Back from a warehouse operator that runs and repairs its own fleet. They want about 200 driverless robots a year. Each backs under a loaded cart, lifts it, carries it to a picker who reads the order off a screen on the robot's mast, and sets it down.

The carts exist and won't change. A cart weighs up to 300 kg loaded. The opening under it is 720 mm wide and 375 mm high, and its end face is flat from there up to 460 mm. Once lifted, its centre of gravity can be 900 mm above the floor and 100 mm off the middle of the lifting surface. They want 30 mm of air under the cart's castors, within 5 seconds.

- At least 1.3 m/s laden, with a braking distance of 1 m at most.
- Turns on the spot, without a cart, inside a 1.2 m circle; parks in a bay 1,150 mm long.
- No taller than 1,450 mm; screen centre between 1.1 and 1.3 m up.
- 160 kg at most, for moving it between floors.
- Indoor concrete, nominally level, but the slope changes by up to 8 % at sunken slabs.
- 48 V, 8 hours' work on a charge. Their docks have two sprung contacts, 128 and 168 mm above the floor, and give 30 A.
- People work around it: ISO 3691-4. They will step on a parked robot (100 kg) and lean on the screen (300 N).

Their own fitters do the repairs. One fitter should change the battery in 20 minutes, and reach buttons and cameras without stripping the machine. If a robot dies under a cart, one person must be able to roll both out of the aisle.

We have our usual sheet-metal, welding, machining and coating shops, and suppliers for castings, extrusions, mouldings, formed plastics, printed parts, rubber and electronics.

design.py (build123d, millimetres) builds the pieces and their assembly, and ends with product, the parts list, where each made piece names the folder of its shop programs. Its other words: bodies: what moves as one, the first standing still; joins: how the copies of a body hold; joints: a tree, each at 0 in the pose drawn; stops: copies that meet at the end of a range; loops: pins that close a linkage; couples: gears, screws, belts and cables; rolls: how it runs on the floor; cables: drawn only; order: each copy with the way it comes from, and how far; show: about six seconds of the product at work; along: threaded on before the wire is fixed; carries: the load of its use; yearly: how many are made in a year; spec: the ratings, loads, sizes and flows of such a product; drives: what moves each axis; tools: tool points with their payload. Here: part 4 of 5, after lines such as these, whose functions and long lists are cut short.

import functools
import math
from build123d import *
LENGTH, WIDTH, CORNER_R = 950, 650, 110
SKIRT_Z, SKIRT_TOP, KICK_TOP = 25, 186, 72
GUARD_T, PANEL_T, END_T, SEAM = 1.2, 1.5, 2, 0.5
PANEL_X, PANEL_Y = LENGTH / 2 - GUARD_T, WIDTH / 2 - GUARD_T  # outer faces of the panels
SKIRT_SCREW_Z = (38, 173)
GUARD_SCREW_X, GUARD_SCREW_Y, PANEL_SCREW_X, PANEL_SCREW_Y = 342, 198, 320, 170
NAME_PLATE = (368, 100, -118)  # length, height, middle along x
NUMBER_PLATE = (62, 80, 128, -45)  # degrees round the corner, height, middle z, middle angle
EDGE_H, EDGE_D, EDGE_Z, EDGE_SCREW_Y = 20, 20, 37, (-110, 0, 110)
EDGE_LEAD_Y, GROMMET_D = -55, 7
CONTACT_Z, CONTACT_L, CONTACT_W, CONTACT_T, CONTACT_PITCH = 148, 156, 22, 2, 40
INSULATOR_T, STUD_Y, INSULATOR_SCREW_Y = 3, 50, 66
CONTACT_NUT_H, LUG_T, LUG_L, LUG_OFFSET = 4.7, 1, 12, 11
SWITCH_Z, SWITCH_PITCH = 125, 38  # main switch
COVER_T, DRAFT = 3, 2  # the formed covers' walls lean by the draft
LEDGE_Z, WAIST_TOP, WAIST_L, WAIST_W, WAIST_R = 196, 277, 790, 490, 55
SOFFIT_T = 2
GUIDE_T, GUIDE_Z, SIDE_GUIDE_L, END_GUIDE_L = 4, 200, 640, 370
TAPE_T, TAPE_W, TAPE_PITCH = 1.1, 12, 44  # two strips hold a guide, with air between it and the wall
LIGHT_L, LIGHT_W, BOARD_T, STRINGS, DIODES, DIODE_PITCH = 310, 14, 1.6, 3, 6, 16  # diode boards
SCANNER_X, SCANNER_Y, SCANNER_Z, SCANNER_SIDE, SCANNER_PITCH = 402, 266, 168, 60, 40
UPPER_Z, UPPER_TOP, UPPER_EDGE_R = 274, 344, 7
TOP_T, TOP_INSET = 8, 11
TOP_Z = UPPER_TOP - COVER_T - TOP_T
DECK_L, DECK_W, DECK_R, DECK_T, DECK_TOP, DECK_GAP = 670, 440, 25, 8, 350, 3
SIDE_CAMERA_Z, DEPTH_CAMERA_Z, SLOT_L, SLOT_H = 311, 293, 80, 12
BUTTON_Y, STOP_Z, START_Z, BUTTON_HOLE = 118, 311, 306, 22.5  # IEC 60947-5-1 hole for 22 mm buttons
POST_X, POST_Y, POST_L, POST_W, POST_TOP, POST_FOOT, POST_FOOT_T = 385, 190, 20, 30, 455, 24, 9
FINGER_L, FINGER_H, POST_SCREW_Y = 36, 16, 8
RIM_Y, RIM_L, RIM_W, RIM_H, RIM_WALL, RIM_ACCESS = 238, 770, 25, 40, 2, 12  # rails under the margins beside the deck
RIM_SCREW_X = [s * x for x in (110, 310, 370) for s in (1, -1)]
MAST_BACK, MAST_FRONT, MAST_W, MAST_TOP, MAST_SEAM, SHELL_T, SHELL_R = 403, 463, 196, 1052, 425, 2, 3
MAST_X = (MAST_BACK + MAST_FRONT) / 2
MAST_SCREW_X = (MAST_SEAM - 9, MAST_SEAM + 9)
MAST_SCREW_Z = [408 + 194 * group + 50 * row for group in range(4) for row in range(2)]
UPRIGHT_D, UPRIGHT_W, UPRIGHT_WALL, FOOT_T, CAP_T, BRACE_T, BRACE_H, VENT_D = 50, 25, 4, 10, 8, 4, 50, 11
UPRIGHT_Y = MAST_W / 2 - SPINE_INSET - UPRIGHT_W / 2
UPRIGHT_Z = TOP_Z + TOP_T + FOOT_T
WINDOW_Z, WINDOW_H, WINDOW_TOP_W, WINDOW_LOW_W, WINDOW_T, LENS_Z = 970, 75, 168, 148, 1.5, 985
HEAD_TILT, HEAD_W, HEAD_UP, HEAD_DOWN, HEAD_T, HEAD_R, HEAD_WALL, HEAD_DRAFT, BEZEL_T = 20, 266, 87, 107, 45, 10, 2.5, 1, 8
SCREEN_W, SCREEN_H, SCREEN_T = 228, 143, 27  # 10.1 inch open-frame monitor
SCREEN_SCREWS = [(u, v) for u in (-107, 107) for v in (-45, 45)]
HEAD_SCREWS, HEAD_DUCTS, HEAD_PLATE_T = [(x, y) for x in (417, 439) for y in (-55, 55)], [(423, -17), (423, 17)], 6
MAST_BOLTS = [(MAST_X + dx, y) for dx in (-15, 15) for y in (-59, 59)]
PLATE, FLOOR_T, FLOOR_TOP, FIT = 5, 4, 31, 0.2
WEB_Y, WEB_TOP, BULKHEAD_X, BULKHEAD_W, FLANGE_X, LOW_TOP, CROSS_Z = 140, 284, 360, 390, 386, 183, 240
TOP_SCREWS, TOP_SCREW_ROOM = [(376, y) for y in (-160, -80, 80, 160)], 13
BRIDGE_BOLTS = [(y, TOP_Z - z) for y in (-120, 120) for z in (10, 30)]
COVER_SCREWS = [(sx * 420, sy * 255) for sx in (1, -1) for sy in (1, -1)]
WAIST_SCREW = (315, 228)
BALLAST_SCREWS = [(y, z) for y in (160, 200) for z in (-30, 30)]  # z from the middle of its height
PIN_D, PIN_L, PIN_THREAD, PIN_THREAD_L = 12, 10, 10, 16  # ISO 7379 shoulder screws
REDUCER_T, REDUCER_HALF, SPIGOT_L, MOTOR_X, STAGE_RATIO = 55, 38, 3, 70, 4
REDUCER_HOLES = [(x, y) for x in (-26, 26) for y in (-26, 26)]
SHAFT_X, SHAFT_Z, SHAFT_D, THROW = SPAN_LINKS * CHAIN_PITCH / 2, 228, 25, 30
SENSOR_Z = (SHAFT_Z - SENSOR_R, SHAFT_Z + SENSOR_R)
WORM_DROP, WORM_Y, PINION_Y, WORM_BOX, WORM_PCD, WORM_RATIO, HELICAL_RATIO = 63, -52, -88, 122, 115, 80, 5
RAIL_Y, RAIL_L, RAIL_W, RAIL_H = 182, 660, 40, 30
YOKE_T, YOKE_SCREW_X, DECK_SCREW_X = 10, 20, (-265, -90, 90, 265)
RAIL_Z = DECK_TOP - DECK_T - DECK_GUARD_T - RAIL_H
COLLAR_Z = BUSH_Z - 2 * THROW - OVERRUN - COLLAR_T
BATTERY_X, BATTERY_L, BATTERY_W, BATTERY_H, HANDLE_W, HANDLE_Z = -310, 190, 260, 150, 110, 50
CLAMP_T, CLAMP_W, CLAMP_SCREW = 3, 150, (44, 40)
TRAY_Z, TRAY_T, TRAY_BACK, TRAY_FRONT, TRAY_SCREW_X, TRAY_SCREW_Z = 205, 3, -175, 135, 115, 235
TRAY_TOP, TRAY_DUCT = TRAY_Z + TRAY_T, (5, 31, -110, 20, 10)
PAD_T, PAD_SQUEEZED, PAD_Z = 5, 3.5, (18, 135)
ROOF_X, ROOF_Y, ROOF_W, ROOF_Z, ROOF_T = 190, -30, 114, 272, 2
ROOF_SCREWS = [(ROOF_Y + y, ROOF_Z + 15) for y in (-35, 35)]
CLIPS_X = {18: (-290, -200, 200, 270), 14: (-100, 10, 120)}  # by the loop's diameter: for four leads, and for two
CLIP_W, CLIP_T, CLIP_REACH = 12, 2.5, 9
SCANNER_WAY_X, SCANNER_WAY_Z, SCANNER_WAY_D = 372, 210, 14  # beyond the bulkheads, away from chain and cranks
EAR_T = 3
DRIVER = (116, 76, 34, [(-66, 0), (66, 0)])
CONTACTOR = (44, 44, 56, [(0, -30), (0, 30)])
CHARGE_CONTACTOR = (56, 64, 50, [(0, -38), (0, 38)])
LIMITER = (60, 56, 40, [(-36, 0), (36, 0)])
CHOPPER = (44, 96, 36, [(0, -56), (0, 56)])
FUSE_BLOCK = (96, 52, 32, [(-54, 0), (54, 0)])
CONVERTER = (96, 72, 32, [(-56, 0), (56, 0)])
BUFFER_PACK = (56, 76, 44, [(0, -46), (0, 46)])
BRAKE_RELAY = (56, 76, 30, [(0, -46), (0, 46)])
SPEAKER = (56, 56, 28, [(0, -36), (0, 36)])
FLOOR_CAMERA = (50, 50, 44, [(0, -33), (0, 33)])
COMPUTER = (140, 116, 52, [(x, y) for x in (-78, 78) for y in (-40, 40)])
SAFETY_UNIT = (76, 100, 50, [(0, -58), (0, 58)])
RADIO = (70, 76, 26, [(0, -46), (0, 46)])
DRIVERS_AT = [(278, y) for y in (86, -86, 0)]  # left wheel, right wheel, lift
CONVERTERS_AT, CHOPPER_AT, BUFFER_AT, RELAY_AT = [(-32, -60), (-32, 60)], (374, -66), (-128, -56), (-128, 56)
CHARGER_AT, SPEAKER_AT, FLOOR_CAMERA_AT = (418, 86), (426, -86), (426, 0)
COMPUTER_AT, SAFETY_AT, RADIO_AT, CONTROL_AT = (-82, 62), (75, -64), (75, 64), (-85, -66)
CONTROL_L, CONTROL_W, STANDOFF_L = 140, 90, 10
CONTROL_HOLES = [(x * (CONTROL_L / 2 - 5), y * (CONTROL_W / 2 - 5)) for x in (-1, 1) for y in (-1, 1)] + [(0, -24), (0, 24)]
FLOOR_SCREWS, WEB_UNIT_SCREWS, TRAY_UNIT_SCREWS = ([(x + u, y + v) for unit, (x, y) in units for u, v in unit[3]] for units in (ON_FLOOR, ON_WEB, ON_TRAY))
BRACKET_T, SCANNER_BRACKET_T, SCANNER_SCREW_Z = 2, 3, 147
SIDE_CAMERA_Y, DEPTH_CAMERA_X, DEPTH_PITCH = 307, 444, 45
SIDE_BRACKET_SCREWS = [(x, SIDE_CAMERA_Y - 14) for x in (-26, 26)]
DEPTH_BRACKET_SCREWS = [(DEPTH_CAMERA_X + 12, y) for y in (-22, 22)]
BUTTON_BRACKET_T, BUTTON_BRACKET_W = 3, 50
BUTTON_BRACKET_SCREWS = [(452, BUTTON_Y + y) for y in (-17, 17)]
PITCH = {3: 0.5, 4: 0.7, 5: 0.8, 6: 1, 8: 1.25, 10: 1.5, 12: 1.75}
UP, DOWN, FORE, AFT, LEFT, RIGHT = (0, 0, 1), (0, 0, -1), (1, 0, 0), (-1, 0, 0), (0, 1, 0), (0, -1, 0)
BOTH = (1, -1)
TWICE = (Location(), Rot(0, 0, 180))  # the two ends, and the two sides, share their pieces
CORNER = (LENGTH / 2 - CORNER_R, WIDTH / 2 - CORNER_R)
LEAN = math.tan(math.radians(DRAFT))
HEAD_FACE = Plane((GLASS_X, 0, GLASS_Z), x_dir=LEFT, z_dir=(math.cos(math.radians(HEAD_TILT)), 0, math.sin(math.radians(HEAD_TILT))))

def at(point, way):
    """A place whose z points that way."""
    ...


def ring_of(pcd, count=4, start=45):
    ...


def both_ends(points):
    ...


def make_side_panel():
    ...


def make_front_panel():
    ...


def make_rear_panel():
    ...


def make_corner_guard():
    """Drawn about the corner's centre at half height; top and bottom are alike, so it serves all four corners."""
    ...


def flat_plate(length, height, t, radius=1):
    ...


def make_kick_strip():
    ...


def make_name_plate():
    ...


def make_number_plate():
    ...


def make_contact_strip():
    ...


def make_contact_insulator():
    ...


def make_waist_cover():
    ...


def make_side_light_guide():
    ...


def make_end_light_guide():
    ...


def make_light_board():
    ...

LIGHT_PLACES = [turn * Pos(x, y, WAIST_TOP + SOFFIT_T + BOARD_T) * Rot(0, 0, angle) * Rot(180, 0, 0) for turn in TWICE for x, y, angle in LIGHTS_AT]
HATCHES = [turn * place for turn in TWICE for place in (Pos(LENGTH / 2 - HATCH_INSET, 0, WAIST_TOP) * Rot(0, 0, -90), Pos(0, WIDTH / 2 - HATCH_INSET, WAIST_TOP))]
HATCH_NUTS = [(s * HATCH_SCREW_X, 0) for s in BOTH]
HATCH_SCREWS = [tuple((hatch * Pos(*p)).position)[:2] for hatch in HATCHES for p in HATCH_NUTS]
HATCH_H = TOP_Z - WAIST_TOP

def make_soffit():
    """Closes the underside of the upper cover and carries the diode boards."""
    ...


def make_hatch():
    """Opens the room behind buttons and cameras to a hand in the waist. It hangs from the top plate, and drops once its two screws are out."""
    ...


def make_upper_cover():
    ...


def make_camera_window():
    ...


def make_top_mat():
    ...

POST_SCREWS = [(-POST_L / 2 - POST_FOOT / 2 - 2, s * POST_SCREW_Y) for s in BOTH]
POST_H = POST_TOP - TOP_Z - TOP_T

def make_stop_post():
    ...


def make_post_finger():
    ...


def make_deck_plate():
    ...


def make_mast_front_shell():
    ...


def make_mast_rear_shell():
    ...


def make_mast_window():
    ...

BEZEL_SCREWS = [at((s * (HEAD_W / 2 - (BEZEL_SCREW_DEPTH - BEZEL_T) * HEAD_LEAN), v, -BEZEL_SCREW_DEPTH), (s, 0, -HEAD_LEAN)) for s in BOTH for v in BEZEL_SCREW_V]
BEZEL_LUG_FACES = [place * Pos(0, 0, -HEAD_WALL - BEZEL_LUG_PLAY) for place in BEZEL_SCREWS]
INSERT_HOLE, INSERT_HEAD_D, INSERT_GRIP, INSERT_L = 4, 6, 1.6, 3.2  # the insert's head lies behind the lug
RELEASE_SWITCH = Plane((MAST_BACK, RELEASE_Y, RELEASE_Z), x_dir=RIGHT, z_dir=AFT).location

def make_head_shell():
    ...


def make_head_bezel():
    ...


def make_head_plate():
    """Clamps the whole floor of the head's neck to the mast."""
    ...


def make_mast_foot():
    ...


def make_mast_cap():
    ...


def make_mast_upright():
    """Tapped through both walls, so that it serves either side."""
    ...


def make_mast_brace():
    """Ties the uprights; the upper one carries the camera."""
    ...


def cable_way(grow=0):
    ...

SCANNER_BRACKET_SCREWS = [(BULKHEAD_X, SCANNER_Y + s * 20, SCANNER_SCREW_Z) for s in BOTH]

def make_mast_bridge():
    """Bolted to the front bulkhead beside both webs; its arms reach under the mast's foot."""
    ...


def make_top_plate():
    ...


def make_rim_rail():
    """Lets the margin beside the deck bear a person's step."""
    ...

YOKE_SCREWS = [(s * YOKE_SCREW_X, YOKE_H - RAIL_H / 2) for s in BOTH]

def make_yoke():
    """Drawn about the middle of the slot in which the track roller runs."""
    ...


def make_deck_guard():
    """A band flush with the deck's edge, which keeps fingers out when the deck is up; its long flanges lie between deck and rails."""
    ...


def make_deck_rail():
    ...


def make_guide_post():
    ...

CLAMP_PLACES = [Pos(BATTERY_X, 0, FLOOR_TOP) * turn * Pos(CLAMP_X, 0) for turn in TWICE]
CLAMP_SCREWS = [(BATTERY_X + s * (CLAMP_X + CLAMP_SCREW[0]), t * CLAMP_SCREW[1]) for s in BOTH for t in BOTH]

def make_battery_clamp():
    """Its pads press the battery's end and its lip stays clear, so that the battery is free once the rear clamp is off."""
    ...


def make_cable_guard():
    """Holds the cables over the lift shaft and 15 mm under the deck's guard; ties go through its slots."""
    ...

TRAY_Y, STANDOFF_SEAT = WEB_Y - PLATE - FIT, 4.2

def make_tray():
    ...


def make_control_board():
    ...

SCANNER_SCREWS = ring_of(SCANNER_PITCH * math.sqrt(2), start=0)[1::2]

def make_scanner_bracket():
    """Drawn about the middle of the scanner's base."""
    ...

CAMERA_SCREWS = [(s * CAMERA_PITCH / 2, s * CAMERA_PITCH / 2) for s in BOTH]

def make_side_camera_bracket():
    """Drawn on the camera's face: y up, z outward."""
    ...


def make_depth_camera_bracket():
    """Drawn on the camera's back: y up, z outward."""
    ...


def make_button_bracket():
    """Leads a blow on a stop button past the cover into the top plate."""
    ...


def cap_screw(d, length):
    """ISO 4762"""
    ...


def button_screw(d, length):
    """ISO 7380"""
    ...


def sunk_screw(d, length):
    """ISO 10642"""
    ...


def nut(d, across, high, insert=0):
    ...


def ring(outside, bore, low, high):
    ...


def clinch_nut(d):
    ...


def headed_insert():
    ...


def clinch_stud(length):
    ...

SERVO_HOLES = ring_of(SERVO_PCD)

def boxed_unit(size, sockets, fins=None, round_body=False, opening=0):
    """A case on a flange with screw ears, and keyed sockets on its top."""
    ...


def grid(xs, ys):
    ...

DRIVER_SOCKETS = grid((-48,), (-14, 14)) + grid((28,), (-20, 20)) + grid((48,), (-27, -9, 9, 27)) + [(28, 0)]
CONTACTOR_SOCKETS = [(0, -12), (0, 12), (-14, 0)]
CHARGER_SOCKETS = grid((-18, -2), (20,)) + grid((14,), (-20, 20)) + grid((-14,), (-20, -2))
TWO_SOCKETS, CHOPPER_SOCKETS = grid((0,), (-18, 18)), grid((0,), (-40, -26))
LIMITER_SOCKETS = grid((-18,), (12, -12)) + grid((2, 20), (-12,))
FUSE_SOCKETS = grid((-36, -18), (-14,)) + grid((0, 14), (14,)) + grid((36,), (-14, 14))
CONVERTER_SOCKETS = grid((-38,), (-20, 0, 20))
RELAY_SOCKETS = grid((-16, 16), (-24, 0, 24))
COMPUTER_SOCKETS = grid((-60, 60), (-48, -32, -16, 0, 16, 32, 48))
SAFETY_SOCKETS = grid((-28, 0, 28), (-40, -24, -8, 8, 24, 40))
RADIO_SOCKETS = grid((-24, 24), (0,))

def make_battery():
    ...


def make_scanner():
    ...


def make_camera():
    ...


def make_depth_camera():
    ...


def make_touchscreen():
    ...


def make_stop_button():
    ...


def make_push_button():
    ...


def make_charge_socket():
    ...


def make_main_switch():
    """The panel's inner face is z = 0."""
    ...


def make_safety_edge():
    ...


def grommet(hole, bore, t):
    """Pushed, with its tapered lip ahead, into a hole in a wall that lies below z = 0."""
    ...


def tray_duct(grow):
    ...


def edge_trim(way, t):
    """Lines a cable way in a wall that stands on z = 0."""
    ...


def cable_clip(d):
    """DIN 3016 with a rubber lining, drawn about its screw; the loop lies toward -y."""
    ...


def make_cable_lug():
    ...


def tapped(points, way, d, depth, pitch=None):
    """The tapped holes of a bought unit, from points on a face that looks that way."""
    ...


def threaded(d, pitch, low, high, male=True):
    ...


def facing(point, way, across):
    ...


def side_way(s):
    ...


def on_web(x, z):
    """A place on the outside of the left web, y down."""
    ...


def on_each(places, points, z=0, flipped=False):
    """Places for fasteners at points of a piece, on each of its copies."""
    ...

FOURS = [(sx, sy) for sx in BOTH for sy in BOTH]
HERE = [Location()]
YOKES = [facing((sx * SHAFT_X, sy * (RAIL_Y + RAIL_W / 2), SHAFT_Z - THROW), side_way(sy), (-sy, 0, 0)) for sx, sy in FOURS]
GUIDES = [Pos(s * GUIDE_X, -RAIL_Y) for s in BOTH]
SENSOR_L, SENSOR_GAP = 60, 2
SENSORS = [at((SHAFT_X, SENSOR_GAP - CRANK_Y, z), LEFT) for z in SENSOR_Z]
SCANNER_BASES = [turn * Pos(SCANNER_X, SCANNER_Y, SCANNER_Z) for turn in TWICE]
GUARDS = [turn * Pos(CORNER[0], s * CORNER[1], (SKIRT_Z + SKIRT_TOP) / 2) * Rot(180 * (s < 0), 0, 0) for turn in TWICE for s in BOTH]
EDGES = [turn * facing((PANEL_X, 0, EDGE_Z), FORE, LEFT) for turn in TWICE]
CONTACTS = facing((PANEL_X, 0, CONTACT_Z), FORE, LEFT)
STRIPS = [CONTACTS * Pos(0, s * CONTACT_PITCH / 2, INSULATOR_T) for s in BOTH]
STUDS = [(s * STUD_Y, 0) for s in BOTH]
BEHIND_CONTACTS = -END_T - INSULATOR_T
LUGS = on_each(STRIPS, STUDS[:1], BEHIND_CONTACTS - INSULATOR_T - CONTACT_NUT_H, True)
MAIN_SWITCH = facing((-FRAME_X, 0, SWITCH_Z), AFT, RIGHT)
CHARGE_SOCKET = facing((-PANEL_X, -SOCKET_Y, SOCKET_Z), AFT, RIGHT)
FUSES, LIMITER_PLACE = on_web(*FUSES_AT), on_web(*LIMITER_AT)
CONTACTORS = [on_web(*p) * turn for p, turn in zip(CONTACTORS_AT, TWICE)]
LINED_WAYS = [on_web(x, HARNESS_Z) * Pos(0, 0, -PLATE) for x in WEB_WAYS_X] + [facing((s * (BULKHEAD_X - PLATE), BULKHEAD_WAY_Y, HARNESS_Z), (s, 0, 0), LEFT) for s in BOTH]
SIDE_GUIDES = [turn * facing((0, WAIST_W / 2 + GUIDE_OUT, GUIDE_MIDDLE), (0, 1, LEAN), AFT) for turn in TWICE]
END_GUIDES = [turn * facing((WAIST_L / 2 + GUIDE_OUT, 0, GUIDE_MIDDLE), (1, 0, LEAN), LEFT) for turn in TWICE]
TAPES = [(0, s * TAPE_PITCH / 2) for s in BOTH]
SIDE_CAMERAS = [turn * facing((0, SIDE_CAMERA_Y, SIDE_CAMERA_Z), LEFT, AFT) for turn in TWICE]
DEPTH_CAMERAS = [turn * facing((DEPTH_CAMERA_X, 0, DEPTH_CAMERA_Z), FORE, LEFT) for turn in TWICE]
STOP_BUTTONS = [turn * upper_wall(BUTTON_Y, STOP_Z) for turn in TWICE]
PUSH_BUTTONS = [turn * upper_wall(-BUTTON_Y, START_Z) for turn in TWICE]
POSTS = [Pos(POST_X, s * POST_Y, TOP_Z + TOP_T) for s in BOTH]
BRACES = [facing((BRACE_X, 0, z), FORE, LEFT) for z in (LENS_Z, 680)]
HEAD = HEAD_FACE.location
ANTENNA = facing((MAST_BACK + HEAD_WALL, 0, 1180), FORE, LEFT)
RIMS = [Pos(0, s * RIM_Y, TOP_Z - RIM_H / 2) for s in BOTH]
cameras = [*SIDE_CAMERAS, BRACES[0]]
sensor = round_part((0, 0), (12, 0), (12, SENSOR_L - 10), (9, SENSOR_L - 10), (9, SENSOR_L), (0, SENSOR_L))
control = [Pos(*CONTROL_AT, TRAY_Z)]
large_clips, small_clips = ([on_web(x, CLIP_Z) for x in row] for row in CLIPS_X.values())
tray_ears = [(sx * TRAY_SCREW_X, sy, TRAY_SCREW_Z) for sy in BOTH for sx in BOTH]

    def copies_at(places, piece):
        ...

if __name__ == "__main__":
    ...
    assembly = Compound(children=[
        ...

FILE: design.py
        *copies_at([g * Pos(0, 0, COLLAR_Z) for g in GUIDES], make_guide_post()),  # Guide post
        *copies_at([Pos(0, s * RAIL_Y, RAIL_Z) * turn for s, turn in zip(BOTH, TWICE)], make_deck_rail()),  # Deck rail
        *copies_at([g * Pos(0, 0, RAIL_Z + RAIL_H) for g in GUIDES], sunk_screw(8, 25)),  # Guide screw
        *copies_at(YOKES, make_yoke()),  # Yoke
        Location() * make_deck_guard(),  # Deck guard-1
        *copies_at(on_each(YOKES, YOKE_SCREWS, YOKE_T), button_screw(8, 25)),  # Yoke screw
        Pos(0, 0, DECK_TOP - DECK_T) * make_deck_plate(),  # Deck plate-1
        *copies_at(on_each(HERE, grid(DECK_SCREW_X, (RAIL_Y, -RAIL_Y)), DECK_TOP), sunk_screw(8, 25)),  # Deck screw
        *copies_at(SENSORS, sensor),  # Lift sensor
        *copies_at([at((SHAFT_X, y, z), way) for y, way in ((PLATE - WEB_Y, LEFT), (-WEB_Y, RIGHT)) for z in SENSOR_Z], nut(12, 18, 6)),  # Sensor nut

        *copies_at(on_each(HERE, DRIVERS_AT, FLOOR_TOP), boxed_unit(DRIVER, DRIVER_SOCKETS, (-10, 0, 54, 9))),  # Servo driver
        Pos(*CONVERTERS_AT[0], FLOOR_TOP) * boxed_unit(CONVERTER, CONVERTER_SOCKETS, (10, 0, 66, 8)),  # Converter 24 V-1
        Pos(*CONVERTERS_AT[1], FLOOR_TOP) * boxed_unit(CONVERTER, CONVERTER_SOCKETS, (10, 0, 66, 8)),  # Converter 12 V-1
        Pos(*CHOPPER_AT, FLOOR_TOP) * boxed_unit(CHOPPER, CHOPPER_SOCKETS, (0, 14, 36, 8)),  # Brake chopper-1
        Pos(*BUFFER_AT, FLOOR_TOP) * boxed_unit(BUFFER_PACK, TWO_SOCKETS),  # Buffer battery-1
        Pos(*RELAY_AT, FLOOR_TOP) * boxed_unit(BRAKE_RELAY, RELAY_SOCKETS),  # Brake relay-1
        Pos(*CHARGER_AT, FLOOR_TOP) * boxed_unit(CHARGE_CONTACTOR, CHARGER_SOCKETS),  # Charge contactor-1
        Pos(*SPEAKER_AT, FLOOR_TOP) * boxed_unit(SPEAKER, [(0, 0)], round_body=True, opening=44),  # Speaker-1
        Pos(*FLOOR_CAMERA_AT, FLOOR_TOP) * boxed_unit(FLOOR_CAMERA, [(0, 0)], opening=30),  # Floor camera-1
        *copies_at(on_each(HERE, FLOOR_SCREWS, FLOOR_TOP + EAR_T), cap_screw(4, 8)),  # Floor screw
        FUSES * boxed_unit(FUSE_BLOCK, FUSE_SOCKETS),  # Fuse block-1
        *copies_at(CONTACTORS, boxed_unit(CONTACTOR, CONTACTOR_SOCKETS, round_body=True)),  # Contactor
        LIMITER_PLACE * boxed_unit(LIMITER, LIMITER_SOCKETS),  # Inrush limiter-1
        *copies_at([on_web(*p) * Pos(0, 0, EAR_T) for p in WEB_UNIT_SCREWS], cap_screw(4, 8)),  # Web unit screw
        *copies_at(LINED_WAYS, edge_trim(cable_way, PLATE)),  # Way trim
        *copies_at([turn * on_web(SCANNER_WAY_X, SCANNER_WAY_Z) for turn in TWICE], grommet(SCANNER_WAY_D, 7, PLATE)),  # Scanner grommet
        *copies_at(large_clips, cable_clip(max(CLIPS_X))),  # Large cable clip
        *copies_at(small_clips, cable_clip(min(CLIPS_X))),  # Small cable clip
        *copies_at([clip * Pos(0, 0, CLIP_T) for clip in large_clips + small_clips], button_screw(4, 8)),  # Clip screw
        Pos(BATTERY_X, 0, FLOOR_TOP) * make_battery(),  # Battery-1
        *copies_at(CLAMP_PLACES, make_battery_clamp()),  # Battery clamp
        *copies_at([clamp * facing((0, 0, z), AFT, UP) for clamp in CLAMP_PLACES for z in PAD_Z], flat_plate(18, 100, PAD_T)),  # Battery pad
        *copies_at(on_each(HERE, CLAMP_SCREWS, FLOOR_TOP + CLAMP_T), button_screw(5, 8)),  # Clamp screw
        Location() * make_tray(),  # Tray-1
        *copies_at([at((x, s * (TRAY_Y - TRAY_T), z), side_way(-s)) for x, s, z in tray_ears], clinch_nut(5)),  # Tray nut
        *copies_at(on_each(HERE, TRAY_UNIT_SCREWS, TRAY_Z, True), clinch_nut(4)),  # Unit nut
        Pos(0, 0, TRAY_Z) * edge_trim(tray_duct, TRAY_T),  # Edge trim-1
        *copies_at([at((x, s * WEB_Y, z), side_way(s)) for x, s, z in tray_ears], cap_screw(5, 12)),  # Tray screw
        Pos(*COMPUTER_AT, TRAY_TOP) * boxed_unit(COMPUTER, COMPUTER_SOCKETS, (0, 0, 96, 14)),  # Computer-1
        Pos(*SAFETY_AT, TRAY_TOP) * boxed_unit(SAFETY_UNIT, SAFETY_SOCKETS),  # Safety controller-1
        Pos(*RADIO_AT, TRAY_TOP) * boxed_unit(RADIO, RADIO_SOCKETS),  # Radio-1
        *copies_at(on_each(HERE, TRAY_UNIT_SCREWS, TRAY_TOP + EAR_T), cap_screw(4, 8)),  # Unit screw
        *copies_at(on_each(control, CONTROL_HOLES), ring(4.2, 3, 0, STANDOFF_L)),  # Standoff
        control[0] * Pos(0, 0, STANDOFF_L) * make_control_board(),  # Control board-1
        *copies_at(on_each(control, CONTROL_HOLES, STANDOFF_L + BOARD_T), button_screw(3, 6)),  # Board screw
        *copies_at(TWICE, make_cable_guard()),  # Cable guard
        *copies_at([turn * at((BULKHEAD_X - PLATE - ROOF_T, *p), AFT) for turn in TWICE for p in ROOF_SCREWS], button_screw(4, 8)),  # Cable guard screw
        *copies_at(SCANNER_BASES, make_scanner_bracket()),  # Scanner bracket
        *copies_at([b * Rot(0, 0, 45) for b in SCANNER_BASES], make_scanner()),  # Scanner
        *copies_at(on_each(SCANNER_BASES, SCANNER_SCREWS, -SCANNER_BRACKET_T, True), button_screw(4, 8)),  # Scanner screw
        *copies_at([turn * at((x + SCANNER_BRACKET_T, y, z), FORE) for turn in TWICE for x, y, z in SCANNER_BRACKET_SCREWS], button_screw(5, 8)),  # Scanner bracket screw

        *copies_at(TWICE, make_side_panel()),  # Side panel
        Location() * make_front_panel(),  # Front panel-1
        TWICE[1] * make_rear_panel(),  # Rear panel-1
        *copies_at([turn * at((s * PANEL_SCREW_X, PANEL_Y, SKIRT_SCREW_Z[1]), LEFT) for turn in TWICE for s in BOTH], button_screw(4, 8)),  # Side panel screw
        *copies_at([turn * at((PANEL_X, s * PANEL_SCREW_Y, SKIRT_SCREW_Z[1]), FORE) for turn in TWICE for s in BOTH], button_screw(4, 8)),  # End panel screw
        *copies_at(GUARDS, make_corner_guard()),  # Corner guard
        *copies_at([turn * at((s * GUARD_SCREW_X, WIDTH / 2, z), LEFT) for turn in TWICE for s in BOTH for z in SKIRT_SCREW_Z], button_screw(4, 8)),  # Guard side screw
        *copies_at([turn * at((LENGTH / 2, s * GUARD_SCREW_Y, z), FORE) for turn in TWICE for s in BOTH for z in SKIRT_SCREW_Z], button_screw(4, 8)),  # Guard end screw
        *copies_at([turn * facing((0, PANEL_Y, (SKIRT_Z + KICK_TOP) / 2), LEFT, AFT) for turn in TWICE], make_kick_strip()),  # Kick strip
        facing((NAME_PLATE[2], -PANEL_Y, KICK_TOP + 2 + NAME_PLATE[1] / 2), RIGHT, FORE) * make_name_plate(),  # Name plate-1
        Pos(CORNER[0], -CORNER[1], NUMBER_PLATE[2]) * Rot(0, 0, NUMBER_PLATE[3] - NUMBER_PLATE[0] / 2) * make_number_plate(),  # Number plate-1
        *copies_at(EDGES, make_safety_edge()),  # Safety edge
        *copies_at(on_each(EDGES, grid(EDGE_SCREW_Y, (0,)), -END_T, True), button_screw(4, 8)),  # Edge screw
        *copies_at(on_each(EDGES, [(EDGE_LEAD_Y, 0)]), grommet(GROMMET_D, 3, END_T)),  # Grommet
        *copies_at([CONTACTS, CONTACTS * Pos(0, 0, BEHIND_CONTACTS)], make_contact_insulator()),  # Contact insulator
        *copies_at(STRIPS, make_contact_strip()),  # Contact strip
        *copies_at(on_each(STRIPS, STUDS[:1], CONTACT_T, True), clinch_stud(25)),  # Terminal stud
        *copies_at(on_each(STRIPS, STUDS[1:], CONTACT_T, True), clinch_stud(16)),  # Contact stud
        *copies_at(on_each(STRIPS, STUDS, BEHIND_CONTACTS - INSULATOR_T, True), nut(5, 8, CONTACT_NUT_H)),  # Contact nut
        *copies_at(LUGS, make_cable_lug()),  # Cable lug
        *copies_at([lug * Pos(0, 0, LUG_T) for lug in LUGS], nut(5, 8, CONTACT_NUT_H)),  # Lug nut
        *copies_at(on_each([CONTACTS], grid((-INSULATOR_SCREW_Y, INSULATOR_SCREW_Y), (0,)), INSULATOR_T), button_screw(4, 12)),  # Insulator screw
        *copies_at(on_each([CONTACTS], grid((-INSULATOR_SCREW_Y, INSULATOR_SCREW_Y), (0,)), BEHIND_CONTACTS, True), nut(4, 7, 3.2)),  # Insulator nut
        MAIN_SWITCH * make_main_switch(),  # Main switch-1
        *copies_at(on_each([MAIN_SWITCH], [(s * SWITCH_PITCH / 2, t * SWITCH_PITCH / 2) for s, t in FOURS], END_T), button_screw(4, 8)),  # Switch screw
        CHARGE_SOCKET * make_charge_socket(),  # Charge socket-1
        CHARGE_SOCKET * Pos(0, 0, -END_T) * Rot(180, 0, 0) * nut(22, 25, 4),  # Panel nut-1

        Location() * make_waist_cover(),  # Waist cover-1
        *copies_at(on_each(SIDE_GUIDES, TAPES, -TAPE_T), flat_plate(SIDE_GUIDE_L - TAPE_W, TAPE_W, TAPE_T)),  # Side tape
        *copies_at(on_each(END_GUIDES, TAPES, -TAPE_T), flat_plate(END_GUIDE_L - TAPE_W, TAPE_W, TAPE_T)),  # End tape
        *copies_at(SIDE_GUIDES, make_side_light_guide()),  # Side light guide
        *copies_at(END_GUIDES, make_end_light_guide()),  # End light guide
        Pos(0, 0, WAIST_TOP) * make_soffit(),  # Soffit-1
        *copies_at(LIGHT_PLACES, make_light_board()),  # Light board
        *copies_at(on_each(HERE, [(s * WAIST_SCREW[0], t * WAIST_SCREW[1]) for s, t in FOURS], WAIST_TOP + SOFFIT_T), button_screw(4, 10)),  # Waist screw
        Location() * make_mast_bridge(),  # Mast bridge-1
        *copies_at([at((FLANGE_X, *p), FORE) for p in BRIDGE_BOLTS], cap_screw(8, 45)),  # Bridge bolt
        *copies_at([at((BULKHEAD_X - PLATE, *p), AFT) for p in BRIDGE_BOLTS], nut(8, 13, 6.8, 2.4)),  # Bridge nut
        Pos(0, 0, TOP_Z) * make_top_plate(),  # Top plate-1
        *copies_at(RIMS, make_rim_rail()),  # Rim rail
        *copies_at(on_each(RIMS, grid(RIM_SCREW_X, (0,)), RIM_H / 2 - RIM_WALL, True), button_screw(6, 8)),  # Rim screw
        *copies_at(on_each(HERE, both_ends(TOP_SCREWS), TOP_Z + TOP_T), button_screw(6, 20)),  # Top screw
        Location() * make_upper_cover(),  # Upper cover-1
        *copies_at(on_each(HERE, COVER_SCREWS, UPPER_TOP), button_screw(4, 10)),  # Cover screw
        Pos(0, 0, UPPER_TOP) * make_top_mat(),  # Top mat-1
        *copies_at(SIDE_CAMERAS, make_side_camera_bracket()),  # Side camera bracket
        *copies_at(DEPTH_CAMERAS, make_depth_camera_bracket()),  # Depth camera bracket
        *copies_at(on_each(HERE, both_ends(SIDE_BRACKET_SCREWS) + both_ends(DEPTH_BRACKET_SCREWS), TOP_Z - BRACKET_T, True), cap_screw(4, 8)),  # Camera bracket screw
        *copies_at(cameras, make_camera()),  # Camera
        *copies_at(on_each(SIDE_CAMERAS, CAMERA_SCREWS, BRACKET_T), button_screw(3, 8)),  # Camera screw
        *copies_at(on_each(BRACES[:1], CAMERA_SCREWS, BRACE_T), button_screw(3, 8)),  # Camera screw
        *copies_at(DEPTH_CAMERAS, make_depth_camera()),  # Depth camera
        *copies_at(on_each(DEPTH_CAMERAS, grid((-DEPTH_PITCH / 2, DEPTH_PITCH / 2), (0,)), -BRACKET_T, True), button_screw(3, 6)),  # Depth camera screw
        *copies_at([turn * facing((LENGTH / 2 - 0.7 - COVER_T, 0, DEPTH_CAMERA_Z), FORE, LEFT) for turn in TWICE], make_camera_window()),  # Camera window
        *copies_at(STOP_BUTTONS, make_stop_button()),  # Stop button
        *copies_at(PUSH_BUTTONS, make_push_button()),  # Push button
        *copies_at([turn * Pos(0, BUTTON_Y) for turn in TWICE], make_button_bracket()),  # Button bracket
        *copies_at(on_each(TWICE, BUTTON_BRACKET_SCREWS, TOP_Z - BUTTON_BRACKET_T, True), button_screw(4, 10)),  # Button bracket screw
        *copies_at(on_each(STOP_BUTTONS, [(0, 0)], -COVER_T - BUTTON_BRACKET_T, True) + on_each(PUSH_BUTTONS, [(0, 0)], -COVER_T, True), nut(22, 25, 4)),  # Button nut
        *copies_at(HATCHES, make_hatch()),  # Hatch
        *copies_at(on_each(HATCHES, HATCH_NUTS, HATCH_H - SOFFIT_T, True), clinch_nut(4)),  # Hatch nut
        *copies_at(on_each(HERE, HATCH_SCREWS, UPPER_TOP), button_screw(4, 16)),  # Hatch screw
        *copies_at(POSTS, make_stop_post()),  # Stop post
        *copies_at(on_each(POSTS, POST_SCREWS, POST_FOOT_T), button_screw(5, 16)),  # Post screw
        *copies_at([p * Pos(-POST_L / 2, 0, POST_H - FINGER_H) for p in POSTS], make_post_finger()),  # Post finger
        *copies_at([p * at((POST_L / 2, s * POST_SCREW_Y, POST_H - FINGER_H / 2), FORE) for p in POSTS for s in BOTH], button_screw(4, 30)),  # Finger screw

        Pos(0, 0, TOP_Z + TOP_T) * make_mast_foot(),  # Mast foot-1
        *copies_at([Pos(MAST_X, s * UPRIGHT_Y, UPRIGHT_Z) for s in BOTH], make_mast_upright()),  # Mast upright
        *copies_at(BRACES, make_mast_brace()),  # Mast brace
        Pos(0, 0, MAST_TOP - CAP_T) * make_mast_cap(),  # Mast cap-1
        *copies_at(on_each(HERE, MAST_BOLTS, UPRIGHT_Z), cap_screw(8, 35)),  # Mast bolt
        Location() * make_mast_front_shell(),  # Mast front shell-1
        Location() * make_mast_rear_shell(),  # Mast rear shell-1
        *copies_at([at((x, s * MAST_W / 2, z), side_way(s)) for s in BOTH for x in MAST_SCREW_X for z in MAST_SCREW_Z], button_screw(4, 8)),  # Mast screw
        facing((MAST_FRONT, 0, WINDOW_Z), FORE, LEFT) * make_mast_window(),  # Mast window-1
        HEAD * make_head_shell(),  # Head shell-1
        Pos(0, 0, MAST_TOP + HEAD_WALL) * make_head_plate(),  # Head plate-1
        *copies_at(on_each(HERE, HEAD_SCREWS, MAST_TOP - CAP_T, True), cap_screw(5, 20)),  # Head screw
        ANTENNA * flat_plate(90, 30, 2, 3),  # Antenna-1
        RELEASE_SWITCH * make_push_button(),  # Release switch-1
        RELEASE_SWITCH * Pos(0, 0, -HEAD_WALL) * Rot(180, 0, 0) * nut(22, 25, 4),  # Panel nut-2
        HEAD * make_head_bezel(),  # Head bezel-1
        *copies_at([HEAD * place for place in BEZEL_LUG_FACES], headed_insert()),  # Bezel insert
        *copies_at([HEAD * place for place in BEZEL_SCREWS], button_screw(3, 6)),  # Bezel screw
        HEAD * make_touchscreen(),  # Touchscreen-1
        *copies_at(on_each([HEAD], SCREEN_SCREWS, -HEAD_T, True), button_screw(4, 25)),  # Screen screw
    ])


# ======== The product

WHITE, BLACK, FRAME_PAINT = "#f1f1ee paint", "black paint", "dark grey paint"
STEEL, SHEET, ALUMINIUM, FOLDING = "mild steel S235", "steel DC01", "aluminium 6061-T6", "aluminium 5052-H32"
SIDES = (("left", 1, 1), ("right", 2, -1))  # name, copy, sign of y
CORNERS = [(f"{'front' if sx > 0 else 'rear'} {'left' if sy > 0 else 'right'}", k, sx, sy) for k, (sx, sy) in enumerate(FOURS, 1)]
SERVO = "brushless servo motor 48 V 400 W 3000 rpm, 60 mm flange, with 24 V brake and absolute sine-cosine safety encoder"
WHEEL_REDUCER = "two-stage helical reducer 16:1, 20 mm hollow shaft, sealed"
LIFT_REDUCER = "helical worm reducer size 63, 400:1, self-locking, 25 mm hollow shaft, sealed"
BUFFER = "self-adhesive polyurethane buffer pad 30 x 20 x 6"
CASTER, FOLLOWER = "swivel castor 75 mm 200 kg, plate 100 x 85, holes 80 x 60", "yoke-type track roller NATR10 (cam follower), 10 x 30 x 15, sealed"

MADE = {  # material, finish
    "Floor plate": (STEEL, FRAME_PAINT), "Side web": (STEEL, FRAME_PAINT), "Bulkhead": (STEEL, FRAME_PAINT),
    "Lever": (ALUMINIUM, "aluminium"), "Pivot shaft": ("structural steel S355", FRAME_PAINT), "Top plate": (ALUMINIUM, "aluminium"),
    "Rocker": (ALUMINIUM, "aluminium"), "Axle": ("steel C45", "steel"), "Wheel hub": (ALUMINIUM, "aluminium"), "Tyre": ("TPU", "grey rubber"),
    "Inner spacer": ("steel C45", "blackened steel"), "Outer spacer": ("steel C45", "blackened steel"), "End washer": ("steel C45", "blackened steel"),
    "Pivot spacer": ("steel C45", "blackened steel"), "Caster arm": (STEEL, "zinc steel"), "Rear bulkhead": (STEEL, FRAME_PAINT),
    "Mast bridge": (STEEL, "zinc steel"), "Rim rail": ("aluminium 6063-T6", "aluminium"), "Ballast": (STEEL, FRAME_PAINT),
    "Lift shaft": ("hardened shaft steel", "steel"), "Bearing housing": (ALUMINIUM, "aluminium"), "Shaft spacer": ("steel C45", "blackened steel"),
    "Chain shoe": ("acetal (POM)", "white plastic"), "Crank": ("steel C45", "blackened steel"), "Yoke": ("wear steel 450 HB", "blackened steel"),
    "Cable guard": (FOLDING, "aluminium"), "Guide post": ("alloy steel 42CrMo4", "steel"), "Deck rest": ("rubber NBR", "black rubber"),
    "Deck rail": (ALUMINIUM, "aluminium"), "Deck plate": (ALUMINIUM, "#55595e paint"), "Deck guard": (FOLDING, BLACK),
    "Battery clamp": (FOLDING, "aluminium"), "Tray": (FOLDING, "aluminium"), "Control board": ("FR4", "green"), "Light board": ("FR4", "white"),
    "Scanner bracket": (FOLDING, "aluminium"), "Side camera bracket": (FOLDING, "aluminium"), "Depth camera bracket": (FOLDING, "aluminium"),
    "Side panel": (FOLDING, WHITE), "Front panel": (SHEET, WHITE), "Rear panel": (SHEET, WHITE),
    "Corner guard": ("stainless steel 304", "stainless steel"), "Kick strip": ("stainless steel 304", "stainless steel"),
    "Name plate": ("acrylic", "black plastic"), "Number plate": ("ABS", "white plastic"),
    "Contact strip": ("copper", "copper"), "Contact insulator": ("acetal (POM)", "#e4e0d4 plastic"),
    "Waist cover": ("ABS", "#f1f1ee plastic"), "Upper cover": ("ABS", "#f1f1ee plastic"), "Soffit": (FOLDING, WHITE), "Top mat": ("rubber EPDM", "#2a2b2a rubber"),
    "Side light guide": ("acrylic", "#b4ecc0 plastic"), "End light guide": ("acrylic", "#b4ecc0 plastic"), "Camera window": ("acrylic", "black plastic"),
    "Stop post": (ALUMINIUM, BLACK), "Post finger": (ALUMINIUM, BLACK),
    "Mast foot": (ALUMINIUM, "aluminium"), "Mast upright": (ALUMINIUM, "aluminium"), "Mast brace": (ALUMINIUM, "aluminium"), "Mast cap": (ALUMINIUM, "aluminium"),
    "Mast front shell": (FOLDING, WHITE), "Mast rear shell": (FOLDING, WHITE), "Mast window": ("acrylic", "#5d6166 plastic"),
    "Head shell": ("ABS", "#f1f1ee plastic"), "Head bezel": ("ABS", "#f1f1ee plastic"), "Head plate": (ALUMINIUM, "aluminium"),
    "Button bracket": (FOLDING, "aluminium"), "Link": (STEEL, "zinc steel"), "Hatch": (FOLDING, WHITE),
}
STANDARD = {
    "ISO4762 M4x8": ["Floor screw", "Web unit screw", "Unit screw", "Camera bracket screw"], "ISO4762 M5x12": ["Tray screw"], "ISO4762 M5x16": ["Motor screw"], "ISO4762 M5x20": ["Head screw"],
    "ISO4762 M6x55": ["Reducer screw"], "ISO4762 M8x16": ["Lift reducer screw"], "ISO4762 M8x20": ["Axle screw", "Pivot screw"], "ISO4762 M8x35": ["Mast bolt"],
    "ISO4762 M8x45": ["Bridge bolt"], "ISO4762 M8x55": ["Arm screw"], "ISO7380 M3x6": ["Board screw", "Depth camera screw", "Bezel screw"], "ISO7380 M3x8": ["Camera screw"],
    "ISO7380 M4x8": ["Scanner screw", "Side panel screw", "End panel screw", "Guard side screw", "Guard end screw", "Edge screw", "Switch screw", "Mast screw", "Cable guard screw",
                     "Clip screw"],
    "ISO7380 M4x16": ["Hatch screw"],
    "ISO7380 M4x10": ["Waist screw", "Cover screw", "Button bracket screw"], "ISO7380 M4x12": ["Insulator screw"], "ISO7380 M4x25": ["Screen screw"], "ISO7380 M4x30": ["Finger screw"],
    "ISO7380 M5x8": ["Scanner bracket screw", "Clamp screw"], "ISO7380 M5x12": ["Bush screw"], "ISO7380 M5x16": ["Post screw"], "ISO7380 M5x40": ["Shoe screw"],
    "ISO7380 M6x8": ["Rim screw"], "ISO7380 M6x20": ["Top screw"], "ISO7380 M8x12": ["Caster screw"], "ISO7380 M8x25": ["Yoke screw"],
    "ISO7380 M10x30": ["Follower screw"], "ISO10642 M5x20": ["Housing screw", "Ballast screw"], "ISO10642 M8x25": ["Deck screw", "Guide screw"], "ISO4026 M6x8": ["Crank screw"],
    "ISO4032 M4": ["Insulator nut"], "ISO4032 M5": ["Contact nut", "Lug nut"], "ISO4035 M12x1": ["Sensor nut"], "ISO7040 M8": ["Bridge nut"],
    "CLINCH M4": ["Unit nut", "Hatch nut"], "CLINCH M5": ["Tray nut"], "CLINCH M6": ["Top nut"], "STANDOFF M3x10": ["Standoff"], "STUD M5x16": ["Contact stud"], "STUD M5x25": ["Terminal stud"],
}
STAINLESS = ["Mast screw", "Side panel screw", "End panel screw", "Guard side screw", "Guard end screw", "Insulator screw", "Switch screw", "Screen screw", "Bezel screw",
             "Finger screw"]
UNITS = {  # name in the trade, material, finish, grams, threads
    "Caster mount": (CASTER, "steel", "zinc steel", 380), "Caster fork": (CASTER, "steel", "zinc steel", 260), "Caster wheel": (CASTER, "TPU", "black plastic", 210),

    "Servo motor": (SERVO, "aluminium", BLACK, 1300), "Servo rotor": (SERVO, "steel", "steel", 400),
    "Wheel reducer": (WHEEL_REDUCER, "aluminium", "grey paint", 900, tapped([(*p, 0) for p in REDUCER_HOLES], UP, 6, 13)
                      + tapped([(MOTOR_X + x, y, -REDUCER_T) for x, y in SERVO_HOLES], DOWN, 5, 11)),
    "Wheel reducer output": (WHEEL_REDUCER, "steel", "steel", 520), "Wheel reducer layshaft": (WHEEL_REDUCER, "steel", "steel", 200),
    "Wheel reducer input": (WHEEL_REDUCER, "steel", "steel", 50),
    "Lift reducer": (LIFT_REDUCER, "aluminium", "#3c64a0 paint", 3400, tapped([(x, 0, z) for x, z in ring_of(WORM_PCD)], LEFT, 8, 14)
                     + tapped([(-WORM_BOX, PINION_Y + y, z - WORM_DROP) for y, z in SERVO_HOLES], AFT, 5, 11)),
    "Lift reducer output": (LIFT_REDUCER, "bronze", "bronze", 1900), "Lift reducer worm": (LIFT_REDUCER, "steel", "steel", 750),
    "Lift reducer input": (LIFT_REDUCER, "steel", "steel", 50),
    **{f"{seat} bearing {race}": (f"sealed ball bearing {size}-2RS", "steel", "steel")
       for seat, size in (("Wheel", 6205), ("Pivot", 6205), ("Lift", 6005)) for race in ("inner", "outer")},
    "Hub key": ("parallel key DIN 6885 A 8x7x20", "steel", "steel", 8), "Axle key": ("parallel key DIN 6885 A 6x6x40", "steel", "steel", 11),
    "Sprocket key": ("parallel key DIN 6885 A 8x7x32", "steel", "steel", 13), "Crank key": ("parallel key DIN 6885 A 8x7x16", "steel", "steel", 6),
    "Reducer key": ("parallel key DIN 6885 A 8x7x50", "steel", "steel", 21),
    "Guide bush": ("self-aligning flanged linear plain bearing 20 x 32 x 42, dry running", "aluminium", "aluminium", 75),
    "Link bush": ("flanged wrapped plain bush ISO 3547, 12 x 14 x 9, PTFE lined", "steel", "steel", 4),
    "Link screw": ("shoulder screw ISO 7379, 12 x 10, M10", "steel", "blackened steel", 32, threaded(PIN_THREAD, PITCH[PIN_THREAD], 0, -PIN_THREAD_L)),
    "Droop buffer": (BUFFER, "TPU", "#c8962d rubber", 4), "Bump buffer": (BUFFER, "TPU", "#c8962d rubber", 4),
    "Sprocket": ("sprocket 08B-1, 18 teeth, 25 mm keyed bore, one hub", "steel", "blackened steel", 370), "Chain": ("roller chain 08B-1, 88 links", "steel", "steel", 770),
    "Follower inner": (FOLLOWER, "steel", "steel", 21), "Follower roller": (FOLLOWER, "steel", "steel", 44),
    "Shoe washer": ("thick washer DIN 7349 M5, 15 x 5.3 x 2", "steel", "zinc steel", 2.4),
    "Bezel insert": ("headed heat-set insert M3 for thin walls", "brass", "brass", 0.4, threaded(3, PITCH[3], -INSERT_L, 0, False)),
    "Side tape": ("double-sided acrylic foam tape 12 x 1.1, 628 long", "foam", "white rubber", 6),
    "End tape": ("double-sided acrylic foam tape 12 x 1.1, 358 long", "foam", "white rubber", 3.4),
    "Battery pad": ("self-adhesive EPDM foam pad 100 x 18 x 5", "foam", "black rubber", 1.5), "Cable lug": ("angled ring cable lug 6 mm2, M5", "copper", "nickel", 4),
    "Grommet": ("rubber grommet for a 7 mm hole in 2 mm sheet", "rubber", "black rubber", 0.4), "Edge trim": ("rubber edge trim for 3 mm sheet, 295 long", "rubber", "black rubber", 4),
    "Way trim": ("rubber edge trim for 5 mm plate, 126 long", "rubber", "black rubber", 3),
    "Scanner grommet": ("rubber grommet for a 14 mm hole in 5 mm plate", "rubber", "black rubber", 1.2),
    "Large cable clip": ("rubber-lined cable clip DIN 3016, 18 x 12", "steel", "zinc steel", 9), "Small cable clip": ("rubber-lined cable clip DIN 3016, 14 x 12", "steel", "zinc steel", 8),
    "Lift sensor": ("inductive proximity switch M12 x 1, 24 V, 4 mm", "brass", "nickel", 30, threaded(12, 1, 0, SENSOR_L - 10)),
    "Servo driver": ("servo driver 48 V, 15 A, 35 A peak, CANopen, with two-channel STO, 24 V logic supply and encoder output", "aluminium", BLACK, 350),
    "Contactor": ("sealed contactor 48 V 100 A with mirror contact, coil 24 V 2 W", "plastic", "black plastic", 190),
    "Inrush limiter": ("precharge module 48 V 100 A, 22 ohm resistor with bypass", "aluminium", "aluminium", 180),
    "Brake chopper": ("shunt regulator 58 V with braking resistor, 1200 W peak", "aluminium", "aluminium", 240),
    "Brake relay": ("force-guided relay module 24 V 6 A, two channels", "plastic", "#f2c500 plastic", 130),
    "Buffer battery": ("DC buffer module 24 V 2 A with LiFePO4 battery 1 Ah, protection, fuse and thermistor", "plastic", "#27507e plastic", 330),
    "Charge contactor": ("two-pole DC contactor, breaks 50 A at 60 V, with mirror contact and fused sense tap, coil 24 V 2 W", "plastic", "black plastic", 260),
    "Fuse block": ("covered fuse block 58 V 100 A with negative bar, fuses 40, 5 and 5 A", "plastic", "#b02820 plastic", 180),
    "Converter 24 V": ("DC converter 48 V to 24 V 150 W", "aluminium", "aluminium", 300), "Converter 12 V": ("DC converter 48 V to 12 V 120 W", "aluminium", "aluminium", 300),
    "Speaker": ("signal sounder 24 V 2 W", "plastic", "black plastic", 70), "Floor camera": ("floor code camera, USB 5 V 2 W", "aluminium", BLACK, 130),
    "Battery": ("LiFePO4 battery pack 48 V 30 Ah with handle, BMS, protection, thermistor, fuse, and charging ports fused at 40 and 25 A", "steel", "#27507e paint", 14000),
    "Computer": ("fanless navigation computer 12 V 35 W with inertial unit", "aluminium", "dark grey paint", 1000),
    "Safety controller": ("two-channel safety controller with speed monitoring for three axes, 24 V 8 W", "plastic", "#f2c500 plastic", 450), "Radio": ("dual-band WLAN client 12 V 4 W", "aluminium", BLACK, 170),
    "Antenna": ("adhesive dual-band antenna 2 x 2", "plastic", "black plastic", 8),
    "Scanner": ("safety laser scanner 270 degrees, 24 V 5 W", "plastic", "#131d33 plastic", 350, tapped([(s * SCANNER_PITCH / 2, s * SCANNER_PITCH / 2, 0) for s in BOTH], DOWN, 4, 8)),
    "Camera": ("USB camera 5 V 1 W with wide lens", "aluminium", BLACK, 35, tapped([(*p, 0) for p in CAMERA_SCREWS], UP, 3, 8)),
    "Depth camera": ("stereo depth camera 90 x 25 x 25, USB 5 V 3 W", "aluminium", "aluminium", 75, tapped([(s * DEPTH_PITCH / 2, 0, 0) for s in BOTH], DOWN, 3, 6)),
    "Touchscreen": ("open-frame touch monitor 10.1 inch, 12 V 8 W", "glass", "#14161e plastic", 750, tapped([(*p, -SCREEN_T) for p in SCREEN_SCREWS], DOWN, 4, 10)),
    "Stop button": ("emergency stop switch 22 mm, three break contacts", "plastic", "#b3191f plastic", 40, threaded(22, 1, 0, -14)),
    "Push button": ("push button switch 22 mm, 24 V", "stainless steel", "stainless steel", 35, threaded(22, 1, 0, -14)),
    "Button nut": ("panel nut M22 x 1", "brass", "nickel", 5, threaded(22, 1, 0, 4, False)),
    "Panel nut": ("panel nut M22 x 1", "brass", "nickel", 5, threaded(22, 1, 0, 4, False)),
    "Release switch": ("flush push button switch 22 mm with spring return, 24 V, one make and one break contact", "plastic", "black plastic", 40, threaded(22, 1, 0, -14)),
    "Charge socket": ("touch-proof panel socket 22 mm, two poles 60 V 30 A and two pilot contacts", "plastic", "black plastic", 30, threaded(22, 1, 0, -14)),
    "Main switch": ("rotary battery switch 48 V 100 A", "plastic", "#b3191f plastic", 110, tapped([(s * SWITCH_PITCH / 2, t * SWITCH_PITCH / 2, 0) for s, t in FOURS], UP, 4, 9)),
    "Safety edge": ("safety switching edge 20 x 20 x 366 on an aluminium rail", "aluminium", "black rubber", 150, tapped([(y, 0, 0) for y in EDGE_SCREW_Y], DOWN, 4, 9)),
}


def nth(k, *pieces):
    """Copy k of each of these pieces."""
    return [f"{piece}-{k}" for piece in pieces]


def batch(piece, size, k=1):
    """The k-th batch of so many copies of a piece."""
    return [f"{piece}-{size * (k - 1) + i}" for i in range(1, size + 1)]


def put(copies, way=UP, travel=60):
    return {"put": [copies] if isinstance(copies, str) else copies, "from": list(way), "travel": travel}


def aside(name, steps, way, travel):
    """A group that is built on the bench and then put in."""
    return [{"group": name, "steps": steps}, put(f"@{name}", way, travel)]


def back(way):
    return tuple(-v for v in way)


def pivot_bearings(k, s):
    inner, outer = (nth(j, "Pivot bearing inner", "Pivot bearing outer") for j in (2 * k - 1, 2 * k))
    return [put(inner, side_way(-s)), put(f"Pivot spacer-{k}", side_way(s)), put(outer, side_way(s))]


def drive_module(side, k, s):
    """Rocker and lever are linked on the bench, and slide onto their two journals together."""
    out, inward, a, b = side_way(s), side_way(-s), 2 * k - 1, 2 * k
    return aside(f"{side} drive", [
        put(f"Rocker-{k}"), *pivot_bearings(k + 2, s),
        *aside(f"{side} link", [put(f"Link-{k}"), put(batch("Link bush", 2, k), out, 20)], inward, 30), put(f"Link screw-{a}", inward),
        *aside(f"{side} lever", [put(f"Lever-{k}"), *pivot_bearings(k, s)], out, 60), put(f"Link screw-{b}", inward),
        put(nth(b, "Wheel bearing inner", "Wheel bearing outer"), inward), put(nth(k, "Outer spacer", "Inner spacer"), inward),
        put(nth(a, "Wheel bearing inner", "Wheel bearing outer"), inward), put(f"Axle-{k}", out, 120), put(nth(k, "Hub key", "Axle key"), FORE, 20),
        put(nth(k, "Wheel reducer", "Wheel reducer output", "Wheel reducer layshaft", "Wheel reducer input"), inward, 70), put(batch("Reducer screw", 4, k), out, 70),
        put(f"End washer-{a}", inward), put(f"Axle screw-{a}", inward), put(nth(k, "Servo motor", "Servo rotor"), inward), put(batch("Motor screw", 4, k), inward, 150),
        *aside(f"{side} wheel", [put(f"Wheel hub-{k}"), put(f"Tyre-{k}", out)], out, 70), put(f"End washer-{b}", out), put(f"Axle screw-{b}", out),
    ], out, 330) + [
        put([f"End washer-{k + 4}", f"End washer-{k + 6}"], out), put([f"Pivot screw-{k}", f"Pivot screw-{k + 2}"], out),
        {"group": f"{side} arm", "steps": [put(f"Caster arm-{k + 2}"), put(f"Bump buffer-{k}"), put(f"Droop buffer-{k}", DOWN)]},
        *[{"put": [arm], "path": [[0, 10 * s, 0], [0, 0, 17], [-110 * end, 0, 0], [0, 200 * s, 0]]} for arm, end in ((f"Caster arm-{k}", 1), (f"@{side} arm", -1))],
        put(batch("Arm screw", 4, k) + batch("Arm screw", 4, k + 2), DOWN, 90)]


def battery_clamp(k, travel):
    pads = put(batch("Battery pad", 2, k), (AFT, FORE)[k - 1], 40)
    return aside(f"clamp {k}", [put(f"Battery clamp-{k}"), pads], AFT, travel) + [put(batch("Clamp screw", 2, k), UP, 40)]


def end_panel_steps(end, k, way):
    edge = [put(f"{end.title()} panel-1"), put(f"Grommet-{k}", way), put(f"Safety edge-{k}", way), put(batch("Edge screw", 3, k), back(way))]
    if k == 1:
        own = [put("Contact insulator-1", FORE), put("Contact insulator-2", AFT), put(batch("Insulator screw", 2), FORE), put(batch("Insulator nut", 2), AFT),
               *[step for j in (1, 2) for step in aside(f"contact {j}", [put(f"Contact strip-{j}"), put(nth(j, "Terminal stud", "Contact stud"), FORE)], FORE, 30)],
               put(batch("Contact nut", 4), AFT), put(batch("Cable lug", 2), AFT), put(batch("Lug nut", 2), AFT)]
    else:
        own = [put("Main switch-1", FORE), put(batch("Switch screw", 4), AFT), put("Charge socket-1", AFT), put("Panel nut-1", FORE)]
    return aside(f"{end} panel", edge + own, way, 80) + [put(batch("End panel screw", 2, k), way)]


ENDS = (("front", 1, FORE), ("rear", 2, AFT))
READER = tuple(HEAD_FACE.z_dir)
LEANING = {1: (1, 0, LEAN), 2: (-1, 0, LEAN)}
FRONT_NUTS, REAR_NUTS = batch("Top nut", 2), batch("Top nut", 6)[2:]
CLIPS = [copy for piece, row in zip(("Large cable clip", "Small cable clip"), CLIPS_X.values()) for copy in batch(piece, len(row))]
HEAD_SIDES = [(k, tuple(Plane(HEAD * BEZEL_SCREWS[2 * k - 1]).z_dir)) for k in (1, 2)]
# Every screw of the drives, the lift, the casters and the ballast gets medium thread locker. The lift reducer's screws are tightened only once
# its shaft is in, the chain is closed with all four cranks down and its shoe then slid up, and the mast's bridge is set flush with the bulkhead's flanges.
# The top is lowered over loose leads; buttons and cameras are plugged in, and the mast's leads fed up, through the open hatches, which go in last.
ORDER = [
    put("Floor plate-1"), put(batch("Side web", 2), UP, 60), put(batch("Pivot shaft", 2), LEFT, 420),
    *aside("front bulkhead", [put("Bulkhead-1"), put(FRONT_NUTS, DOWN, 10)], UP, 320), *aside("rear bulkhead", [put("Rear bulkhead-1"), put(REAR_NUTS, DOWN, 10)], UP, 320),
    put(batch("Way trim", 3), LEFT, 12), put("Way trim-4", FORE, 12), put("Way trim-5", AFT, 12), *[put(f"Scanner grommet-{k}", side_way(s), 12) for _, k, s in SIDES],
    put(CLIPS, LEFT, 30), put(batch("Clip screw", len(CLIPS)), LEFT, 30),
    put(nth(1, "Fuse block", "Inrush limiter") + batch("Contactor", 2), LEFT), put(batch("Web unit screw", len(WEB_UNIT_SCREWS)), LEFT),
    *[step for side in SIDES for step in drive_module(*side)],
    *[put(nth(k, "Caster mount", "Caster fork", "Caster wheel"), DOWN, 120) for _, k, _, _ in CORNERS], put(batch("Caster screw", 16), DOWN, 120),
    put(batch("Ballast", 2), DOWN, 120), put(batch("Ballast screw", 2 * len(BALLAST_SCREWS)), FORE),
    {"put": ["Brake chopper-1"], "path": [[0, 0, 100], [-50, 0, 0], [0, 0, 220]]},
    put(batch("Servo driver", 3) + nth(1, "Converter 24 V", "Converter 12 V", "Buffer battery", "Brake relay", "Charge contactor", "Speaker", "Floor camera"), UP, 320),
    put(batch("Floor screw", len(FLOOR_SCREWS)), UP, 320), *battery_clamp(1, 380),
    put(batch("Lift sensor", 2), RIGHT, 70), put(batch("Sensor nut", 2, 1), LEFT, 35), put(batch("Sensor nut", 2, 2), RIGHT, 50),
    *aside("lift gear motor", [put(nth(1, "Lift reducer", "Lift reducer output", "Lift reducer worm", "Lift reducer input")),
                               put(nth(3, "Servo motor", "Servo rotor"), AFT), put(batch("Motor screw", 4, 3), AFT, 150)], UP, 220),
    put(batch("Lift reducer screw", 4), LEFT),
    *aside("front shaft", [put("Lift shaft-1"), put("Reducer key-1")], LEFT, 420), put("Lift shaft-2", LEFT, 420),
    *[step for name, k, _, sy in CORNERS for step in aside(f"{name} bearing", [put(f"Bearing housing-{k}"), put(nth(k, "Lift bearing inner", "Lift bearing outer"), side_way(sy))], side_way(sy), 80)
      + [put(batch("Housing screw", 4, k), side_way(sy))]],
    put(batch("Shaft spacer", 2), LEFT), put(batch("Inner spacer", 2, 2), RIGHT), put(batch("Crank key", 2), UP, 20),
    {"put": batch("Sprocket key", 2), "path": [[0, 0, 10], [0, -90, 0]]}, put(batch("Sprocket", 2), RIGHT),
    put("Chain shoe-1", UP, 130), put(batch("Shoe washer", 2), RIGHT), put(batch("Shoe screw", 2), RIGHT), {"put": ["Chain-1"], "in_place": "wound"},
    *[step for _, k, _, sy in CORNERS for step in (put(f"Crank-{k}", side_way(sy)), put(f"Crank screw-{k}"),
                                                      put(nth(k, "Follower inner", "Follower roller"), side_way(sy)), put(f"Follower screw-{k}", side_way(sy)))],
    *aside("tray", [put("Tray-1"), put(batch("Tray nut", 2, 1), RIGHT, 20), put(batch("Tray nut", 2, 2), LEFT, 20), put(batch("Standoff", 6), DOWN),
                    put(batch("Unit nut", len(TRAY_UNIT_SCREWS)), DOWN), put("Edge trim-1"),
                    put(nth(1, "Computer", "Safety controller", "Radio", "Control board")), put(batch("Unit screw", len(TRAY_UNIT_SCREWS)) + batch("Board screw", 6), UP, 80)], UP, 140),
    *[put(batch("Tray screw", 2, k), side_way(s)) for _, k, s in SIDES],
    put(batch("Cable guard", 2), UP, 90), *[put(batch("Cable guard screw", 2, k), back(way), 30) for _, k, way in ENDS],
    *[step for end, k, _ in ENDS for step in aside(f"{end} guide", [put(f"Guide bush-{k}"), put(f"Guide post-{k}", DOWN, 130), put(f"Deck rest-{k}")], UP, 170)],
    put("Deck rail-2"), put(batch("Guide screw", 2)), put(batch("Bush screw", 4), UP, 90), put(["Yoke-2", "Yoke-4"], RIGHT), put(batch("Yoke screw", 2, 2) + batch("Yoke screw", 2, 4), RIGHT),
    *aside("left rail", [put("Deck rail-1"), put(["Yoke-1", "Yoke-3"], LEFT), put(batch("Yoke screw", 2, 1) + batch("Yoke screw", 2, 3), LEFT)], LEFT, 90),
    put("Battery-1", AFT, 380), *battery_clamp(2, 120),
    *[step for end, k, way in ENDS for step in aside(f"{end} scanner", [put(f"Scanner bracket-{k}"), put(f"Scanner-{k}"), put(batch("Scanner screw", 2, k), DOWN)], UP, 170)
      + [put(batch("Scanner bracket screw", 2, k), way)]],
    *[step for end in ENDS for step in end_panel_steps(*end)],
    *[step for _, k, s in SIDES for step in (put(f"Side panel-{k}", side_way(s)), put(batch("Side panel screw", 2, k), side_way(s)), put(f"Kick strip-{k}", side_way(s)))],
    *[put(f"Corner guard-{k}", way) for k, way in enumerate(((1, 1, 0), (1, -1, 0), (-1, -1, 0), (-1, 1, 0)), 1)],
    *[put(batch("Guard side screw", 4, k), side_way(s)) for _, k, s in SIDES], *[put(batch("Guard end screw", 4, k), way) for _, k, way in ENDS],
    put("Name plate-1", RIGHT), put("Number plate-1", (1, -1, 0)),
    *aside("waist", [put("Waist cover-1"), *[put(copies, side_way(s)) for _, k, s in SIDES for copies in (batch("Side tape", 2, k), f"Side light guide-{k}")],
                     *[put(copies, way) for _, k, way in ENDS for copies in (batch("End tape", 2, k), f"End light guide-{k}")]], UP, 180),
    *aside("soffit", [put("Soffit-1"), put(batch("Light board", 6))], UP, 90), put(batch("Waist screw", 4)),
    put("Mast bridge-1"), put(batch("Bridge bolt", 4), FORE), put(batch("Bridge nut", 4), AFT, 18),
    *aside("top", [
        put("Top plate-1"), put(batch("Depth camera bracket", 2), DOWN), put(batch("Camera bracket screw", 4, 2), DOWN),
        put(batch("Button bracket", 2), DOWN), put(batch("Button bracket screw", 4), DOWN),
        *[step for _, k, way in ENDS for step in (put(f"Depth camera-{k}", DOWN), put(batch("Depth camera screw", 2, k), back(way)))],
        put("Upper cover-1", UP, 90), put(batch("Cover screw", len(COVER_SCREWS))), put("Top mat-1"),
        *[step for side, k, s in SIDES for step in aside(f"{side} camera", [put(f"Side camera bracket-{k}"), put(f"Camera-{k}", side_way(-s)), put(batch("Camera screw", 2, k), side_way(s))], side_way(-s), 120)],
        put(batch("Camera bracket screw", 4, 1), DOWN), put(batch("Rim rail", 2), DOWN), put(batch("Rim screw", 2 * len(RIM_SCREW_X)), DOWN),
        *[step for _, k, way in ENDS for step in (put(f"Camera window-{k}", way), put(nth(k, "Stop button", "Push button"), LEANING[k]),
                                                  put([f"Button nut-{k}", f"Button nut-{k + 2}"], back(LEANING[k]), 40))],
    ], UP, 90),
